**Product brief: bench vise, 100 mm size, fixed base, with a small anvil**

**Who and why**
- Repair shops, school workshops and serious home users hold metal for filing, sawing, bending and threading.
- They want a compact vise that survives rough use.

**Goals**
- Jaws 100 mm wide, the trade size it is sold as; opening at least 100 mm.
- At least 45 mm of depth below the jaw tops for work held upright.
- Works at 9 kN of clamping force without damage. A one-handed pull of 200 N should reach it.
- Opens 100 mm in at most 30 turns of the handle.
- Stays tight when let go; on opening, the jaw follows the handle without slack.
- Shut jaws parallel within 0.2 mm.
- A flat for light hammering.
- Overload or a hammer blow may bend something, but must not crack it.

**Fit**
- Existing benches have two holes for M8 bolts, 85 mm apart, on a line parallel to the front edge and 60 mm behind it.
- The handle must swing clear of the bench.
- Jaw tops at most 120 mm above the bench; overall length, shut, at most 310 mm.
- Mass at most 7 kg.

**Environment and service**
- Indoors, with filings, cutting oil and some damp.
- Guides and thread can be cleaned with the vise on the bench.
- Worn gripping faces and threads can be replaced.

**Business**
- 4,000 a year; a middle-priced product.
- We are a general metalworking firm. We machine, weld, form and finish in house, and buy castings, forgings, heat treatment, plastics, rubber and standard hardware from regular suppliers.

The designer's answer:

**What the pull does to the vise**

I size for 10 kN, a little above the 9 kN asked. The work sits above the screw, and this offset governs the design. With the grip centred 79 mm above the surface that the moving part runs on, and the screw 14 mm above it, the lever is 65 mm. That makes 10 kN × 65 mm = 650 N m, which the guide must carry at any opening.

The bench fixes the width. Two M8 bolts 85 mm apart, with 16 mm washers, leave 69 mm between the washers for everything that stands on the base.

**One covered slide instead of two bars**

The first choice is the guide. Two round bars beside the screw are easy to make. At 170 MPa each needs a section modulus of about 1,910 mm³, so 27 mm of diameter. With a 16 mm screw between them they take 70 mm before any clearance or wall. They don't fit between the washers, and they leave the thread open to filings.

I take one steel channel, open below, with the screw inside it. It is 40 mm wide and 35 high, with 8 mm walls and roof. Its section modulus is about 3,820 mm³, so 650 N m gives 170 MPa, about half the yield of S355. The roof keeps filings off the thread, and the open underside lets a fixed nut stand up inside. At 236 mm long, the slide still fills all but the last few millimetres of its tunnel when the jaws are 110 mm apart.

**Forged and welded, not one casting**

Body and base could be a single iron casting, which would save the forging dies and the welds. Grey iron cracks under the hammer blows and overpulls that the brief expects. Ductile iron would bend, but a closed passage 40 by 35 mm and some 80 mm long must then be machined from its ends.

So the body is a drop forging in S355 that straddles the slide and is open below, where a cutter reaches the whole tunnel. It is welded to a round S235 base along both feet. At 4,000 a year, dies for the body and the moving jaw should pay off. They ask for draft, rounded corners and stock on the faces to be milled.

The tunnel is 0.3 mm wider and higher than the slide. A raised runway on the base, 5 mm high, carries the slide and sets the feet apart. The feet end 29 mm from the centreline; a 5 mm weld then leaves 0.5 mm to the bolt washer.

The moving jaw stands on the slide. Its 19 mm thick tongue drops through a notch in the roof, closes the channel and carries the screw. Weld bevels along the slide's top edges and on its front end join the two. The bore for the screw is drilled after welding, from the guide faces.

**A thread that holds by itself**

A 3 mm lead needs 33 turns for 100 mm: too many. A two-start thread with 8 mm lead on a 14 mm pitch diameter has a lead angle of 10.3 degrees, above the friction angle of 8.8 degrees at a coefficient of 0.15, so only friction under the screw's head would hold it. Tr 16 x 4 has 5.2 degrees. It holds, and needs 25 turns.

Under 10 kN the slide presses down at the runway's front end and up at the tunnel's rear, about 104 mm apart: 650 N m / 104 mm = 6.25 kN at each. Friction there takes 2 × 0.15 × 6.25 = 1.9 kN, so the screw pulls 11.9 kN. Its smallest loaded section, a rounded run-out 11.4 mm across, sees 117 MPa of tension. The thread's torque of 21 N m adds 71 MPa of shear there, which combines to 170 MPa against a yield of some 305 MPa. C45 bar, turned and zinc plated, suits that.

The nut is ductile iron, sand cast and then machined, with 40 mm of thread. Some 858 mm² of flank carry 11.9 kN at 14 MPa. A key 8 mm deep sits in a pocket of the base and takes the pull, and one M6 screw from below holds the tail. The nut is therefore a spare part.

Without a retainer the screw would back away from the jaw on opening. A spring behind the tongue, between two hardened washers and held by a circlip, keeps the head against its thrust washer. Its rate is 7.3 N/mm and it is compressed 11 mm, so it gives 80 N. The whole vise weighs only 58 N, so sliding friction from weight cannot overcome it.

Wound past its rated opening, a plain screw would leave the nut, and the jaw could drop on someone's feet. So a steel disc, 18 mm across and 5 mm thick, sits on the screw's free end and meets the nut's faced rear at 114 mm. An M8 screw of class 10.9 holds it. Thread and disc take about 2.5 N m per kN there, so the 64 N m that bend the handle load this screw with about 25 kN; it yields near 34 kN. Friction at the disc also tries to unscrew it, with some 10 N m at that pull. It is therefore set with thread locker, whose hold is to be tested.

**Handle, caps and gripping faces**

The handle is 12 mm bright S355 bar, 240 mm long, sliding through the screw's head and reaching 231 mm from the screw. A full grip is centred half a hand or some 40 mm from the cap, so its arm is 181 mm. Thread and collar take about 3.4 N m per kN of pull, so full load needs 40 N m, or about 221 N by hand. A 183 mm bar would leave that grip only 124 mm of arm, and 200 N would clamp with 6.2 kN. Oil-resistant rubber caps, moulded over bought M5 studs, stop the bar and cushion its fall.

The jaw plates are O1 tool steel, serrated, hardened and ground. Each rests on a ledge and against a seat, which take the load; two M5 countersunk screws keep it in place. Washers, circlip, screws and studs are standard bought parts.

**Putting it together**

Body and base are welded in a fixture, and so are moving jaw and slide. Both are painted with the working faces masked. The nut goes in through the tunnel, drops into its pocket and is screwed down from below. The plates go on. The screw, with its thrust washer, passes through the moving jaw; washers, spring and circlip follow from the rear of the slide. The slide is then entered and wound in, the stop disc is screwed to the screw's free end from behind, and handle and caps come last.

**Check against the brief**

*Size and fit.* Jaw width is met at 100 mm over the gripping plates and opening at 110 mm, with the nut still fully engaged. Depth is met: 53 mm to the slide, 51 mm at the jaw face over the weld bead. Jaw tops stand 107 mm above the bench, and the shut length is 275 mm over slide and caps: both met. Mass is met at 5.9 kg. The bolt pattern is met, and the caps swing 19 mm ahead of the bench edge.

*Force.* Working at 9 kN is met by calculation; the welds, which I estimate at up to 75 MPa, are still to be tested. Reaching 9 kN with 200 N isn't shown for certain: in a full grip, 200 N × 181 mm = 36.2 N m, and with 40 N m for 10 kN this clamps with 9.05 kN at a friction of 0.15. That leaves hardly any margin, so it is to be measured; if it falls short, the handle must be longer. Freshly greased, at 0.12, the vise should give about 11 kN.

*Motion.* Turns are met at 25, and staying tight is met by the thread angle. Following without slack is met by the spring force, with dirty guides still to be tested. Parallelism within 0.2 mm is missed until the plates press each other straight: 0.3 mm of side play over some 80 mm of tunnel lets the jaw skew by almost 0.4 mm across its width. The side play must come down to about 0.1 mm; what the welding fixtures add is to be tested.

*Abuse.* To be tested. Pulled beside the cap, the handle starts to bend near 300 N, but it is no exact fuse: at about twice the rated force the slide takes a set too. The hammering flat is there, about 20 mm long in the middle and 50 wide. It is unhardened and will mark.

*Environment and service.* Paint, zinc and oil against damp are to be tested, since the guides are bare. Cleaning on the bench is met, because the slide winds right out once the stop disc is taken off, with a hex key through the slide's rear end. The price is that nothing stops the jaw then: it must be held as it comes out, and the disc goes back on with fresh thread locker. Plates, nut and screw can be replaced, though the nut's screw is reached only with the vise off the bench.

*Cost.* Not costed, so the middle price is unproven until dies, forgings and channel are quoted. The thick-walled channel may need a minimum order.

Two smaller compromises remain. The jaw wings overhang the bolt holes, so the bolts need a spanner instead of a straight socket. The plates also stand about 5 mm above the jaws, unsupported there. Whether a hammer blow cracks their hardened edges is still open: it is to be tested, and if one does, the jaws must be raised behind them.

design.py (build123d, millimetres) builds the pieces and their assembly, and ends with product, the parts list, where each made piece names the folder of its shop programs. Its other words: bodies: what moves as one, the first standing still; joins: how the copies of a body hold; joints: a tree, each at 0 in the pose drawn; holds_by: the pair that keeps a setting, or hand, or load; flexible: thin and springy; stops: copies that meet at the end of a range; couples: gears, screws, belts and cables; springs: their two ends; order: each copy with the way it comes from, and how far; show: about six seconds of the product at work; stands: false if it is held, hung or bolted down; mounted: what a wall, door or bench holds; yearly: how many are made in a year; spec: the ratings, loads, sizes and flows of such a product.

FILE: design.py
"""Forged and welded steel bench vise with a fixed round base and an anvil, drawn shut."""
from math import ceil, cos, radians, sin, tan

from build123d import *


# x runs along the screw from where the jaws meet; heights (_H) count from the runway under the slide.
JAW_W, JAW_H, OPENING = 100, 83, 110
CLAMP_N, CLAMP_NM = 10000, 40  # rated force; its torque at a friction of 0.15 in thread, collar and guides: 221 N in a full grip

# Jaw plates
PLATE_T, PLATE_W, LEDGE_H, LEDGE_X = 10, 18, 70, 4
TOOTH_PITCH, TOOTH_DEPTH, TOOTH_GROOVES = 4, 0.5, 29  # diamond serration
FIX_D, FIX_PITCH, FIX_L, FIX_HEAD_D, FIX_KEY, FIX_SOCKET = 5, 0.8, 16, 11.2, 3, 2  # ISO 10642 screws
FIX_SPAN, FIX_UP, FIX_CLEAR_D, FIX_SINK_D, FIX_TAPPED, FIX_DRILLED = 60, 7.5, 5.5, 12, 9, 12  # their holes

# Base
BASE_D, BASE_T, BASE_X, BASE_EDGE = 110, 14, -33, 1.5
RUNWAY_D, RUNWAY_T, FOOT_PLAY = 106, 5, 0.1  # raised strip: carries the slide, holds the body's feet apart
BOLT_D, BOLT_SPAN = 10, 85  # ISO 273 coarse holes for M8 bench bolts
BENCH_Z = 18.8

# Slide
SLIDE_W, SLIDE_H, SLIDE_L, SLIDE_X = 40, 35, 236, 41  # its front end and the welds there lie behind the thrust washer's seat
RELIEF_DEPTH, RELIEF_R, RELIEF_W, RELIEF_H = 1.2, 3, 23, 16
CHANNEL_W, CHANNEL_H, SLIDE_PLAY = 24, 27, 0.3  # open below; play in the body's tunnel
SIDE_BEVEL, BEVEL_L, BEVEL_R, END_BEVEL = 6, 28, 7, 5  # weld grooves under the jaw and at the front, drawn unfilled

# Body and moving jaw
ANVIL_H, ANVIL_X, ANVIL_STEP = 48.5, -58, 1
BACK_X, BACK_ANGLE, BACK_R = -25, 30, 4
FRONT_X, FORGED_R = 42, 2
TONGUE_T, TONGUE_PLAY, BORE_D = 19, 0.3, 16.5  # the jaw's tongue shuts the slide's channel and carries the screw
NOTCH_R, TONGUE_CHAMFER = 4, 2.5  # corners of its notch in the slide's roof
BODY_DRAFT, JAW_DRAFT, JAW_PARTING_X = 5, 6, 25  # draft leaves a slight ridge along each parting
# Outlines of the forgings: (x or y, height, corner radius)
BODY_SIDE = [(-1.5, -9, 6), (-5, 41, 8), (-10, 50, 6), (0, 59, 8), (0, 87, 8),  # foot, throat, nose
             (-27.5, 87, 8), (-47.5, 52, 5), (-72, 52, 6), (-89.5, 41.5, 6), (-74.5, -9, 6)]  # back, anvil, tail
BODY_FRONT = [(29, -15), (29, 0.5, 3), (26.5, 4.5, 6),  # flared foot; the weld bead that ends its blend is not drawn
              (32, 40, 4), (24.5, 50.5, 3), (JAW_W / 2, 66, 3), (JAW_W / 2, 95)]  # shoulder, waist, wing
JAW_SIDE = [(43, -5), (43, 36, 20), (40, 60, 8), (23.5, 90), (3, 90),  # front, brow
            (3, 66, 3), (11, 52, 8), (3, 44, 3), (3, 34, 3), (22, 32, 4), (22, -5)]  # nose, throat, heel, sole, tongue
JAW_FRONT = [(15, -3, 5), (22, 40.5, 14), (51, 64, 8), (51, 84, 5)]  # tongue, neck, wing

# Lead screw, nut and retainer
AXIS_H, HEAD_D, HEAD_L, HEAD_CHAMFER, EYE_D, EYE_AT = 14, 26, 29, 2.5, 12.5, 18
THRUST_D, THRUST_BORE, THRUST_T = 40, 17, 3
SCREW_D, PITCH, FLANK, CREST_GAP, GROOVE_TIP = 16, 4, 15, 0.25, 1.4  # ISO 2904 Tr 16 x 4 7H/7e, self-locking
SCREW_L, SHANK_L, TIP_L, TIP_D = 207, 44, 1, 11
RUNOUT_D, RUNOUT_L, RUNOUT_R = 11.4, 6, 2  # rounded, since it carries the whole pull
NUT_X, NUT_L, NUT_W, NUT_CHAMFER, TAIL_H = -8, 40, 22, 1, 4  # iron nut, a spare part; its tail lies under the screw
KEY_L, KEY_W, KEY_T, KEY_PLAY, KEY_CLEAR = 60, 18, 8, 0.2, 1  # its key sits in a pocket of the runway
CAST_STOCK, CAST_DRAFT, CAST_R = 2, 1.5, 3  # its casting
HOLD_D, HOLD_PITCH, HOLD_L, HOLD_HEAD_D, HOLD_KEY, HOLD_SOCKET = 6, 1, 16, 10, 5, 3.3  # ISO 4762, in the nut's tail
HOLD_CLEAR_D, HOLD_SINK_D, HOLD_SINK_T = 6.6, 11, 6.5  # its hole in the base
STOP_D, STOP_BORE, STOP_T, STOP_SEAT_D, STOP_STOCK = 18, 8.4, 5, 19, 1  # disc on the screw's free end; its seat on the nut
STAY_D, STAY_PITCH, STAY_L, STAY_HEAD_D, STAY_KEY, STAY_SOCKET = 8, 1.25, 20, 13, 6, 4  # ISO 4762, holds the disc
STAY_TAPPED, STAY_DRILLED = 17, 21  # its hole in the lead screw
SPRING_D, SPRING_WIRE, SPRING_L, SPRING_FREE, SPRING_COILS = 21.5, 2, 15, 26, 3  # 80 N of preload
SEAT_D, SEAT_BORE, SEAT_T = 22, 16.1, 1.2  # hardened DIN 988 support washers at both ends of the spring
CLIP_D, CLIP_T, CLIP_GROOVE = 15.2, 1, 1.1  # DIN 471 circlip for a 16 shaft, and its groove
CLIP_BACK, CLIP_ENDS, CLIP_GAP, LUG_D, LUG_HOLE, LUG_ANGLE = 2.2, 1.2, 2, 3.5, 1.7, 15  # its widths and lugs

# Handle
HANDLE_D, HANDLE_L, HANDLE_ANGLE, HANDLE_SHIFT = 12, 240, 34.5, 55.5
CAP_D, CAP_T, CAP_R, CAP_DOME, CAP_BLEND, CAP_SEAM = 33, 10, 2.5, 3, 10, 0.5
CAP_STRETCH = 0.4  # the cap's mouth is moulded this much smaller than the handle
STUD_D, STUD_PITCH, STUD_L, STUD_PLAIN, STUD_HEAD_D, STUD_HEAD_T = 5, 0.8, 10, 3, 20, 4  # DIN 653, in each cap
END_CLEAR_D, END_CLEAR_L, END_TAPPED, END_DRILLED = 5.5, 3.5, 12, 15  # the stud's hole in each end of the handle

TUNNEL_W, TUNNEL_H = SLIDE_W + SLIDE_PLAY, SLIDE_H + SLIDE_PLAY
RUNWAY_W, RUNWAY_Z = TUNNEL_W - FOOT_PLAY, BASE_T + RUNWAY_T
AXIS_Z = BENCH_Z + RUNWAY_Z + AXIS_H
SADDLE_H = ANVIL_H - ANVIL_STEP
SADDLE_X = BACK_X - (JAW_H - SADDLE_H) * tan(radians(BACK_ANGLE))
FIX_Y = (-FIX_SPAN / 2, FIX_SPAN / 2)
HEAD_X = FRONT_X + THRUST_T
WALL_X, TONGUE_W = FRONT_X - TONGUE_T, CHANNEL_W - TONGUE_PLAY
NOTCH_L, BEVEL_X, BEVEL_Y = SLIDE_X - WALL_X, LEDGE_X - SLIDE_X + BEVEL_L / 2, SLIDE_W / 2 - SIDE_BEVEL + BEVEL_R
SPRING_X = WALL_X - SEAT_T - SPRING_L
CLIP_X = SPRING_X - SEAT_T - CLIP_T
STOP_X = HEAD_X - SCREW_L - STOP_T
KEY_X, HOLD_X = NUT_X - KEY_L / 2, NUT_X - KEY_L + KEY_W / 2
NUT_BORE = SCREW_D - PITCH
ROOT_D, NUT_ROOT_D = NUT_BORE - 2 * CREST_GAP, SCREW_D + 2 * CREST_GAP
NUT_PHASE = (HEAD_X - SCREW_L - NUT_X + PITCH * (0.5 - HANDLE_ANGLE / 360)) % PITCH  # its groove meets the screw's crest
CAP_LIP = (CAP_T - STUD_HEAD_T) / 2
CAP_AT = HANDLE_L / 2 - CAP_LIP
ON, UNDER = (Align.CENTER, Align.CENTER, Align.MIN), (Align.CENTER, Align.CENTER, Align.MAX)


def outline(*corners, mirrored=False):
    """A face through corners (u, v) or (u, v, radius); mirrored adds the half at -u."""
    if mirrored:
        corners += tuple((-u, *rest) for u, *rest in reversed(corners))
    with BuildSketch() as face:
        Polygon(*[corner[:2] for corner in corners], align=None)
        for u, v, radius in (corner for corner in corners if len(corner) == 3):
            fillet(face.vertices().sort_by_distance((u, v))[0], radius)
    return face.sketch


def thread_groove(root_d, mouth_d):
    """One right-hand turn of the trapezoidal groove about Z."""
    tip = GROOVE_TIP / 2
    mouth = tip + abs(mouth_d - root_d) / 2 * tan(radians(FLANK))
    with BuildPart() as groove:
        with BuildLine():
            Helix(PITCH, PITCH, root_d / 2)
        with BuildSketch(Plane.XZ):
            Polygon((root_d / 2, -tip), (mouth_d / 2, -mouth), (mouth_d / 2, mouth), (root_d / 2, tip), align=None)
        sweep(is_frenet=True)
    return groove.part


def tap_for_plate(side):
    """Two tapped holes in the seat of the fixed (-1) or the moving (1) jaw."""
    with Locations(*[Plane((side * PLATE_T, y, LEDGE_H + FIX_UP), z_dir=(-side, 0, 0)) for y in FIX_Y]):
        CounterBoreHole((FIX_D - FIX_PITCH) / 2, FIX_D / 2, FIX_TAPPED, FIX_DRILLED)


def make_base():
    with BuildPart() as base:
        Cylinder(BASE_D / 2, BASE_T, align=ON)
        fillet(base.edges().sort_by(Axis.Z)[-1], BASE_EDGE)
        with BuildSketch():  # runway
            Circle(RUNWAY_D / 2)
            Rectangle(BASE_D, RUNWAY_W, mode=Mode.INTERSECT)
        extrude(amount=RUNWAY_Z)
        with GridLocations(0, BOLT_SPAN, 1, 2):
            Hole(BOLT_D / 2)
        with BuildSketch(Location((KEY_X - BASE_X, 0, RUNWAY_Z))):  # pocket for the nut
            SlotOverall(KEY_L, KEY_W)
        extrude(amount=-KEY_T, mode=Mode.SUBTRACT)
        with Locations(Plane((HOLD_X - BASE_X, 0, 0), z_dir=(0, 0, -1))):
            CounterBoreHole(HOLD_CLEAR_D / 2, HOLD_SINK_D / 2, HOLD_SINK_T)
    return base.part


def body_forging():
    """Parted on its middle plane, with stock under the feet and over anvil and jaw."""
    with BuildPart() as forging:
        with BuildSketch(Plane.XZ):
            add(outline(*BODY_SIDE))
        extrude(amount=JAW_W / 2 + 1, taper=BODY_DRAFT)
        mirror(about=Plane.XZ)
        with BuildSketch(Plane.YZ):
            add(outline(*BODY_FRONT, mirrored=True))
        extrude(amount=JAW_W, both=True, mode=Mode.INTERSECT)
        fillet(forging.edges(Select.NEW), FORGED_R)
    return forging.part


def make_body():
    with BuildPart() as body:
        add(body_forging())
        with BuildSketch(Plane.XZ):  # milled: feet, ledge, plate seat, top and back of the jaw, saddle, anvil
            add(outline((0, -RUNWAY_T), (0, SADDLE_H), (-LEDGE_X, SADDLE_H), (-LEDGE_X, LEDGE_H), (-PLATE_T, LEDGE_H),
                        (-PLATE_T, JAW_H), (BACK_X, JAW_H, BACK_R), (SADDLE_X, SADDLE_H), (ANVIL_X, SADDLE_H),
                        (ANVIL_X, ANVIL_H), (-BASE_D, ANVIL_H), (-BASE_D, -RUNWAY_T)))
        extrude(amount=JAW_W, both=True, mode=Mode.INTERSECT)
        with Locations((BASE_X, 0, TUNNEL_H)):
            Box(SLIDE_L, TUNNEL_W, 2 * TUNNEL_H, align=UNDER, mode=Mode.SUBTRACT)
        tap_for_plate(-1)
    return body.part


def jaw_forging():
    """Parted square to the screw, with stock on the seats for plate, slide and washer."""
    parting = Plane.YZ.offset(JAW_PARTING_X)
    with BuildPart() as forging:
        with BuildSketch(parting):
            add(outline(*JAW_FRONT, mirrored=True))
        extrude(amount=JAW_PARTING_X, taper=JAW_DRAFT)
        mirror(about=parting)
        with BuildSketch(Plane.XZ):
            add(outline(*JAW_SIDE))
        extrude(amount=JAW_W, both=True, mode=Mode.INTERSECT)
        fillet(forging.edges(Select.NEW), FORGED_R)
    return forging.part


def make_moving_jaw():
    with BuildPart() as jaw:
        add(jaw_forging())
        with BuildSketch(Plane.XZ):  # milled: washer seat, plate seat, ledge, heel, end of the tongue
            Polygon((FRONT_X, 0), (FRONT_X, 2 * JAW_H), (PLATE_T, 2 * JAW_H), (PLATE_T, LEDGE_H), (LEDGE_X, LEDGE_H),
                    (LEDGE_X, 0), align=None)
        extrude(amount=JAW_W, both=True, mode=Mode.INTERSECT)
        with BuildSketch() as sole:  # milled round the tongue; it stands on the slide
            Rectangle(JAW_W, JAW_W)
            with Locations((FRONT_X, 0)):
                Rectangle(2 * TONGUE_T, TONGUE_W, mode=Mode.SUBTRACT)
            chamfer(sole.vertices().group_by(Axis.X)[1], TONGUE_CHAMFER)
        extrude(amount=SLIDE_H, mode=Mode.SUBTRACT)
        with Locations(Plane((FRONT_X, 0, AXIS_H), z_dir=(1, 0, 0))):
            Hole(BORE_D / 2)
        tap_for_plate(1)
    return jaw.part


def make_slide():
    with BuildPart() as slide:
        with BuildSketch(Plane.YZ):
            Rectangle(SLIDE_W, SLIDE_H, align=(Align.CENTER, Align.MIN))
            Rectangle(CHANNEL_W, 2 * CHANNEL_H, mode=Mode.SUBTRACT)
            with Locations(*[(side * (SLIDE_W - RELIEF_DEPTH), RELIEF_H) for side in (-1, 1)]):
                RectangleRounded(SLIDE_W, RELIEF_W, RELIEF_R, mode=Mode.SUBTRACT)  # leaves two guide strips a side
        extrude(amount=-SLIDE_L)
        with BuildSketch():  # notch for the jaw's tongue, with a weld bevel on the end of each wall
            RectangleRounded(2 * NOTCH_L, CHANNEL_W, NOTCH_R)
            RegularPolygon(CHANNEL_W / 2 + END_BEVEL, 4)
        extrude(amount=SLIDE_H, mode=Mode.SUBTRACT)
        with BuildSketch(Location((BEVEL_X, 0, SLIDE_H))):  # weld bevels from the jaw's heel forward
            with GridLocations(0, 2 * BEVEL_Y, 1, 2):
                SlotCenterToCenter(BEVEL_L, 2 * BEVEL_R)
        extrude(amount=-SIDE_BEVEL, taper=45, mode=Mode.SUBTRACT)
    return slide.part


def make_jaw_plate():
    """Gripping face on z = 0, lower edge on y = 0."""
    with BuildPart() as plate:
        Box(JAW_W, PLATE_W, PLATE_T, align=(Align.CENTER, Align.MIN, Align.MAX))
        for way in (-1, 1):
            with BuildSketch(Plane((0, PLATE_W / 2, 0), x_dir=(1, -way, 0), z_dir=(way, 1, 0))):
                with GridLocations(TOOTH_PITCH * cos(radians(45)), 0, TOOTH_GROOVES, 1):
                    RegularPolygon(TOOTH_DEPTH, 4)
            extrude(amount=JAW_W, both=True, mode=Mode.SUBTRACT)
        with Locations(*[(x, FIX_UP) for x in FIX_Y]):
            CounterSinkHole(FIX_CLEAR_D / 2, FIX_SINK_D / 2, counter_sink_angle=90)
    return plate.part


def make_lead_screw():
    """The head stands on z = 0, the thread points down."""
    r, tip, runout = SCREW_D / 2, TIP_D / 2, -SHANK_L - RUNOUT_L
    with BuildPart() as screw:
        with BuildSketch(Plane.XZ):  # tip, lead-in, shank, head
            Polygon((0, -SCREW_L), (tip, -SCREW_L), (tip, TIP_L - SCREW_L), (r, TIP_L - SCREW_L + r - tip), (r, 0),
                    (HEAD_D / 2, 0), (HEAD_D / 2, HEAD_L), (0, HEAD_L), align=None)
            with Locations((RUNOUT_D / 2, runout)):
                RectangleRounded(SCREW_D, RUNOUT_L, RUNOUT_R, align=Align.MIN, mode=Mode.SUBTRACT)
            with Locations((CLIP_D / 2, CLIP_X - HEAD_X)):
                Rectangle(SCREW_D, CLIP_GROOVE, align=Align.MIN, mode=Mode.SUBTRACT)
        revolve(axis=Axis.Z)
        chamfer(screw.edges().sort_by(Axis.Z)[-1], HEAD_CHAMFER)
        with Locations(Plane((0, 0, EYE_AT), z_dir=(1, 0, 0))):
            Hole(EYE_D / 2)
        with Locations(Plane((0, 0, -SCREW_L), z_dir=(0, 0, -1))):  # tapped for the stop
            CounterBoreHole((STAY_D - STAY_PITCH) / 2, STAY_D / 2, STAY_TAPPED, STAY_DRILLED)
        groove = thread_groove(ROOT_D, SCREW_D + 1)
        with Locations(*[(0, 0, z) for z in range(-SCREW_L, runout, PITCH)]):
            add(groove, mode=Mode.SUBTRACT)
    return screw.part


def nut_casting():
    """Parted on its middle plane, with stock on the front, behind the thread and round the key."""
    sole, tail, rear = -AXIS_H - KEY_T - CAST_STOCK, TAIL_H - AXIS_H, -KEY_L - CAST_STOCK
    back = -NUT_L - STOP_STOCK
    corners = [(CAST_STOCK, sole), (CAST_STOCK, NUT_W / 2), (back, NUT_W / 2), (back, tail), (rear, tail), (rear, sole)]
    with BuildPart() as casting:
        with BuildSketch(Plane.ZY):
            add(outline(*[(*corner, CAST_R) for corner in corners]))
        extrude(amount=NUT_W / 2, taper=CAST_DRAFT)
        fillet(casting.edges().group_by(Axis.X)[0], CAST_R / 2)
        mirror(about=Plane.ZY)
    return casting.part


def make_nut():
    """Front face on z = 0, thread along Z, key toward -Y."""
    sole = Plane((0, -AXIS_H - KEY_T, -NUT_X), x_dir=(0, 0, 1), z_dir=(0, 1, 0))
    with BuildPart() as nut:
        add(nut_casting())
        split(bisect_by=Plane.XY, keep=Keep.BOTTOM)
        split(bisect_by=sole)
        with BuildSketch(sole), Locations((KEY_X, 0)):  # milled round the key
            Rectangle(2 * KEY_L, 2 * KEY_W)
            SlotOverall(KEY_L - KEY_PLAY, KEY_W - KEY_PLAY, mode=Mode.SUBTRACT)
        extrude(amount=KEY_T + KEY_CLEAR, mode=Mode.SUBTRACT)
        with Locations(sole * Location((HOLD_X, 0))):
            Hole(HOLD_D / 2)
        with Locations((0, 0, -NUT_L)):  # faced behind the thread, where the stop meets it
            Cylinder(STOP_SEAT_D / 2, KEY_L - NUT_L, align=UNDER, mode=Mode.SUBTRACT)
        CounterSinkHole(NUT_BORE / 2, NUT_BORE / 2 + NUT_CHAMFER, counter_sink_angle=90)
        groove = thread_groove(NUT_ROOT_D, NUT_BORE - 1)
        with Locations(*[(0, 0, NUT_PHASE - z) for z in range(0, NUT_L + 3 * PITCH, PITCH)]):
            add(groove, mode=Mode.SUBTRACT)
    return nut.part


def make_handle():
    with BuildPart() as handle:
        Cylinder(HANDLE_D / 2, HANDLE_L)
        with Locations(*handle.faces().filter_by(Axis.Z)):
            CounterBoreHole((STUD_D - STUD_PITCH) / 2, STUD_D / 2, END_TAPPED, END_DRILLED)
            Hole(END_CLEAR_D / 2, END_CLEAR_L)
    return handle.part


def make_end_cap():
    """Mouth on z = 0. The lip under the stud's head cushions the falling handle."""
    with BuildPart() as cap:
        with BuildSketch(Plane.XZ):
            add(outline((0, 0), (CAP_D / 4, 0, CAP_BLEND), (CAP_D / 2, CAP_DOME, CAP_R),
                        (CAP_D / 2, CAP_T - CAP_DOME, CAP_R), (CAP_D / 4, CAP_T, CAP_BLEND), (0, CAP_T)))
            with Locations((CAP_D / 2, CAP_T / 2)):  # seam round the rim
                Circle(CAP_SEAM)
        revolve(axis=Axis.Z)
        Hole((HANDLE_D - CAP_STRETCH) / 2, CAP_LIP)
        with Locations((0, 0, CAP_LIP)):
            add(make_cap_stud(), mode=Mode.SUBTRACT)
    return cap.part


def make_cap_stud():
    with BuildPart() as stud:
        Cylinder(STUD_HEAD_D / 2, STUD_HEAD_T, align=ON)  # its rim is knurled
        Cylinder(STUD_D / 2, STUD_L, align=UNDER)
    return stud.part


def ring(outer, bore, length):
    with BuildPart() as part:
        Cylinder(outer / 2, length, align=ON)
        Hole(bore / 2)
    return part.part


def make_thrust_washer():
    return ring(THRUST_D, THRUST_BORE, THRUST_T)


def make_stop_disc():
    return ring(STOP_D, STOP_BORE, STOP_T)


def make_spring_washer():
    return ring(SEAT_D, SEAT_BORE, SEAT_T)


def make_spring():
    return ring(SPRING_D, SPRING_D - 2 * SPRING_WIRE, SPRING_L)  # a coil with closed ends


def make_circlip():
    """As it sits in its groove, lugs toward -Y."""
    with BuildPart() as clip:
        with BuildSketch():
            with Locations((0, (CLIP_BACK - CLIP_ENDS) / 2)):
                Circle((CLIP_D + CLIP_BACK + CLIP_ENDS) / 2)
            with PolarLocations((CLIP_D + LUG_D) / 2, 2, -90 - LUG_ANGLE, 2 * LUG_ANGLE, endpoint=True):
                Circle(LUG_D / 2)
                Circle(LUG_HOLE / 2, mode=Mode.SUBTRACT)
            Circle(CLIP_D / 2, mode=Mode.SUBTRACT)
            Rectangle(CLIP_GAP, CLIP_D, align=(Align.CENTER, Align.MAX), mode=Mode.SUBTRACT)
        extrude(amount=CLIP_T)
    return clip.part


def cap_screw(d, length, head_d, key, socket):
    with BuildPart() as screw:
        Cylinder(d / 2, length, align=UNDER)
        Cylinder(head_d / 2, d, align=ON)
        with BuildSketch(Plane.XY.offset(d)):
            RegularPolygon(key / 2, 6, major_radius=False)
        extrude(amount=-socket, mode=Mode.SUBTRACT)
    return screw.part


def make_nut_screw():
    return cap_screw(HOLD_D, HOLD_L, HOLD_HEAD_D, HOLD_KEY, HOLD_SOCKET)


def make_stop_screw():
    return cap_screw(STAY_D, STAY_L, STAY_HEAD_D, STAY_KEY, STAY_SOCKET)


def make_plate_screw():
    with BuildPart() as screw:
        Cylinder(FIX_D / 2, FIX_L, align=UNDER)
        Cone(FIX_D / 2, FIX_HEAD_D / 2, (FIX_HEAD_D - FIX_D) / 2, align=UNDER)
        with BuildSketch():
            RegularPolygon(FIX_KEY / 2, 6, major_radius=False)
        extrude(amount=-FIX_SOCKET, mode=Mode.SUBTRACT)
    return screw.part


RUNWAY = Location((0, 0, BENCH_Z + RUNWAY_Z))
AXIS = Location((0, 0, AXIS_Z)) * Location(Plane.YZ)
SPINDLE = AXIS * Rotation(0, 0, HANDLE_ANGLE)
HANDLE = SPINDLE * Location((HANDLE_SHIFT, 0, HEAD_X + EYE_AT), (0, 90, 0))
PLATES = [RUNWAY * Location((0, 0, LEDGE_H), (0, 0, turn)) * Location(Plane.YZ) for turn in (0, 180)]
PLATE_SCREWS = [place * Location((y, FIX_UP, (FIX_HEAD_D - FIX_SINK_D) / 2)) for place in PLATES for y in FIX_Y]
CAPS = [HANDLE * Rotation(turn, 0, 0) * Location((0, 0, CAP_AT)) for turn in (0, 180)]

if __name__ == "__main__":
    plate, plate_screw, cap, stud = make_jaw_plate(), make_plate_screw(), make_end_cap(), make_cap_stud()
    assembly = Compound(children=[
        Location((BASE_X, 0, BENCH_Z)) * make_base(),  # Base-1
        RUNWAY * make_body(),  # Body-1
        AXIS * Location((0, 0, NUT_X)) * make_nut(),  # Nut-1
        Location((HOLD_X, 0, BENCH_Z + HOLD_SINK_T), (180, 0, 0)) * make_nut_screw(),  # Nut screw-1
        RUNWAY * make_moving_jaw(),  # Moving jaw-1
        RUNWAY * Location((SLIDE_X, 0, 0)) * make_slide(),  # Slide-1
        *[place * plate for place in PLATES],  # Jaw plate
        *[place * plate_screw for place in PLATE_SCREWS],  # Plate screw
        AXIS * Location((0, 0, FRONT_X)) * make_thrust_washer(),  # Thrust washer-1
        SPINDLE * Location((0, 0, HEAD_X)) * make_lead_screw(),  # Lead screw-1
        SPINDLE * Location((0, 0, SPRING_X)) * make_spring(),  # Spring-1
        *[AXIS * Location((0, 0, x - SEAT_T)) * make_spring_washer() for x in (WALL_X, SPRING_X)],  # Spring washer
        AXIS * Location((0, 0, CLIP_X)) * make_circlip(),  # Circlip-1
        AXIS * Location((0, 0, STOP_X)) * make_stop_disc(),  # Stop disc-1
        AXIS * Location((0, 0, STOP_X), (180, 0, 0)) * make_stop_screw(),  # Stop screw-1
        HANDLE * make_handle(),  # Handle-1
        *[place * cap for place in CAPS],  # End cap
        *[place * Location((0, 0, CAP_LIP)) * stud for place in CAPS],  # Cap stud
    ])

SILVER_GREY = "#a0aaa3 paint"  # guides, anvil, seats and threads are masked, and oiled or greased
FRONT, REAR, UP, DOWN = [1, 0, 0], [-1, 0, 0], [0, 0, 1], [0, 0, -1]
ALONG_HANDLE = Vector(0, cos(radians(HANDLE_ANGLE)), sin(radians(HANDLE_ANGLE)))
HANDLE_RANGE = [way * (CAP_AT - HEAD_D / 2) - HANDLE_SHIFT for way in (-1, 1)]
TURNS = OPENING / PITCH
TRAVEL = SCREW_L - HEAD_X + NUT_X - NUT_L  # here the stop disc meets the nut

product = {
    "name": "Bench vise",
    "yearly": 4000,

    "pieces": {
        "Base": {"folder": "base", "material": "mild steel S235", "finish": SILVER_GREY},
        "Body": {"folder": "body", "material": "structural steel S355", "finish": SILVER_GREY},
        "Nut": {"folder": "nut", "material": "ductile iron", "finish": "cast iron"},
        "Moving jaw": {"folder": "moving_jaw", "material": "structural steel S355", "finish": SILVER_GREY},
        "Slide": {"folder": "slide", "material": "structural steel S355", "finish": SILVER_GREY},
        "Jaw plate": {"folder": "jaw_plate", "material": "tool steel O1", "finish": "steel"},
        "Lead screw": {"folder": "lead_screw", "material": "steel C45", "finish": "zinc steel"},
        "Stop disc": {"folder": "stop_disc", "material": "steel C45", "finish": "zinc steel"},
        "Handle": {"folder": "handle", "material": "structural steel S355", "finish": "zinc steel"},
        "End cap": {"folder": "end_cap", "material": "rubber NBR", "finish": "black rubber"},
        "Spring": {"folder": "spring", "material": "spring steel", "finish": "blackened steel"},
        "Spring washer": {"bought": f"support washer DIN 988 S {SCREW_D} x {SEAT_D} x {SEAT_T}",
                          "material": "spring steel", "finish": "blackened steel"},
        "Circlip": {"bought": f"circlip DIN 471 {SCREW_D} x {CLIP_T}",
                    "material": "spring steel", "finish": "blackened steel", "flexible": True},
        "Nut screw": {"bought": f"ISO4762 M{HOLD_D}x{HOLD_L}"},  # class 10.9, set with thread locker
        "Stop screw": {"bought": f"ISO4762 M{STAY_D}x{STAY_L}"},  # class 10.9, set with thread locker
        "Plate screw": {"bought": f"ISO10642 M{FIX_D}x{FIX_L}"},  # class 10.9, set with thread locker
        "Cap stud": {"bought": f"knurled screw DIN 653 M{STUD_D} x {STUD_L}", "material": "steel", "finish": "steel",
                     "threads": [{"male": True, "d": STUD_D, "pitch": STUD_PITCH, "from": [0, 0, -STUD_PLAIN], "to": [0, 0, -STUD_L]}]},
        "Thrust washer": {"bought": f"wide washer NF E 25-513 L, {THRUST_BORE} x {THRUST_D} x {THRUST_T}",
                          "material": "steel", "finish": "zinc steel"},
    },
    "bodies": {  # washers and spring may turn with the screw or stay with the jaw
        "frame": ["Base-1", "Body-1", "Nut-1", "Nut screw-1", "Jaw plate-1", "Plate screw-1", "Plate screw-2"],
        "carriage": ["Slide-1", "Moving jaw-1", "Jaw plate-2", "Plate screw-3", "Plate screw-4", "Spring washer-1"],
        "spindle": ["Lead screw-1", "Thrust washer-1", "Circlip-1", "Spring washer-2", "Spring-1", "Stop disc-1", "Stop screw-1"],
        "handle": ["Handle-1", "Cap stud-1", "Cap stud-2", "End cap-1", "End cap-2"],
    },
    "joins": [  # the MIG beads are not drawn
        ["Body-1", "Base-1", "weld"],  # one unbroken 5 mm fillet along each foot and round both its ends
        ["Moving jaw-1", "Slide-1", "weld"],  # in a fixture; all four bevels are filled, and a 6 mm fillet crosses the heel
        ["Circlip-1", "Lead screw-1", "snap"],
        ["End cap-1", "Cap stud-1", "overmould"],
        ["End cap-2", "Cap stud-2", "overmould"],
    ],
    "joints": [
        {"name": "jaw", "type": "slide", "on": "frame", "moves": "carriage", "at": [BASE_X, 0, AXIS_Z], "axis": FRONT,
         "range": [0, TRAVEL]},  # a little past the rated opening; without the stop disc the slide winds right out
        # The spring draws head and washer onto the jaw, which holds the idle handle; under load the thread locks itself
        {"name": "screw", "type": "hinge", "on": "carriage", "moves": "spindle", "at": [FRONT_X, 0, AXIS_Z], "axis": FRONT,
         "range": [0, 360 * TRAVEL / PITCH], "holds_by": ["Thrust washer-1", "Moving jaw-1"]},
        {"name": "handle", "type": "slide", "on": "spindle", "moves": "handle", "at": [HEAD_X + EYE_AT, 0, AXIS_Z],
         "axis": ALONG_HANDLE, "range": HANDLE_RANGE, "holds_by": "posed"},  # it also spins freely in the eye
    ],
    "couples": [{"follows": "jaw", "drive": "screw", "ratio": PITCH / 360, "between": ["Nut-1", "Lead screw-1"]}],
    "stops": [
        {"joint": "jaw", "at": 0, "between": ["Jaw plate-2", "Jaw plate-1"]},
        {"joint": "jaw", "at": TRAVEL, "between": ["Stop disc-1", "Nut-1"]},
        {"joint": "handle", "at": HANDLE_RANGE[0], "between": ["End cap-1", "Lead screw-1"]},
        {"joint": "handle", "at": HANDLE_RANGE[1], "between": ["End cap-2", "Lead screw-1"]},
    ],
    "springs": [{"copy": "Spring-1", "from": ["carriage", [WALL_X - SEAT_T, 0, AXIS_Z]], "to": ["spindle", [SPRING_X, 0, AXIS_Z]]}],
    "order": [
        {"put": ["Base-1"]},
        {"put": ["Body-1"], "from": UP, "travel": 40},
        {"put": ["Nut-1"], "path": [[0, 0, KEY_T + KEY_CLEAR], [BASE_D, 0, 0]]},  # through the tunnel, then down into its pocket
        {"put": ["Nut screw-1"], "from": DOWN, "travel": 30},
        {"put": ["Jaw plate-1"], "from": FRONT, "travel": 20},
        {"put": ["Plate screw-1", "Plate screw-2"], "from": FRONT, "travel": 20},
        {"group": "carriage", "steps": [
            {"put": ["Slide-1"]},
            {"put": ["Moving jaw-1"], "from": FRONT, "travel": 30},
            {"put": ["Jaw plate-2"], "from": REAR, "travel": 20},
            {"put": ["Plate screw-3", "Plate screw-4"], "from": REAR, "travel": 20},
            {"put": ["Thrust washer-1"], "from": FRONT, "travel": 20},
            {"put": ["Lead screw-1"], "from": FRONT, "travel": SCREW_L + 5},
            {"put": ["Spring washer-1"], "from": REAR, "travel": SLIDE_L},
            {"put": ["Spring-1"], "from": REAR, "travel": SLIDE_L},
            {"put": ["Spring washer-2"], "from": REAR, "travel": SLIDE_L},
            {"put": ["Circlip-1"], "from": REAR, "travel": SLIDE_L},  # bent pliers spread it, and free it, through the open underside
        ]},
        {"put": ["@carriage"], "from": FRONT, "travel": SLIDE_L},  # pushed up to the nut, then wound in
        {"put": ["Stop disc-1"], "from": REAR, "travel": 60},  # through the slide's open rear end
        {"put": ["Stop screw-1"], "from": REAR, "travel": 60},
        {"put": ["Handle-1"], "from": ALONG_HANDLE, "travel": 100},
        # Each cap comes out of the mould on its stud, and is screwed on with thread locker
        {"group": "cap 1", "steps": [{"put": ["Cap stud-1"]}, {"put": ["End cap-1"], "from": ALONG_HANDLE, "travel": 15}]},
        {"put": ["@cap 1"], "from": ALONG_HANDLE, "travel": 15},
        {"group": "cap 2", "steps": [{"put": ["Cap stud-2"]}, {"put": ["End cap-2"], "from": -ALONG_HANDLE, "travel": 15}]},
        {"put": ["@cap 2"], "from": -ALONG_HANDLE, "travel": 15},
    ],
    "show": [
        {"move": {"screw": 360 * ceil(TURNS / 2)}, "seconds": 2.7},
        {"move": {"screw": 120}, "seconds": 2.5},
        {"move": {"handle": HANDLE_RANGE[1]}, "seconds": 0.5},
        {"move": {"screw": 0}, "seconds": 0.8},
    ],
    "stands": False,
    "mounted": ["Base-1"],  # by the user's two bolts, at the bench's edge
    "spec": {
        "grams": 5900,
        "mates": [["Base-1", f"holes {BOLT_SPAN}"]],
        "work": [{"drive": "screw", "by": "arm", "out": "jaw", "travel": OPENING, "newtons": CLAMP_N}],
        "loads": [{"on": "Jaw plate-1", "newtons": CLAMP_N, "way": REAR}, {"on": "Jaw plate-2", "newtons": CLAMP_N, "way": FRONT},
                  {"joint": "screw", "newton_metres": CLAMP_NM}],
    },
}
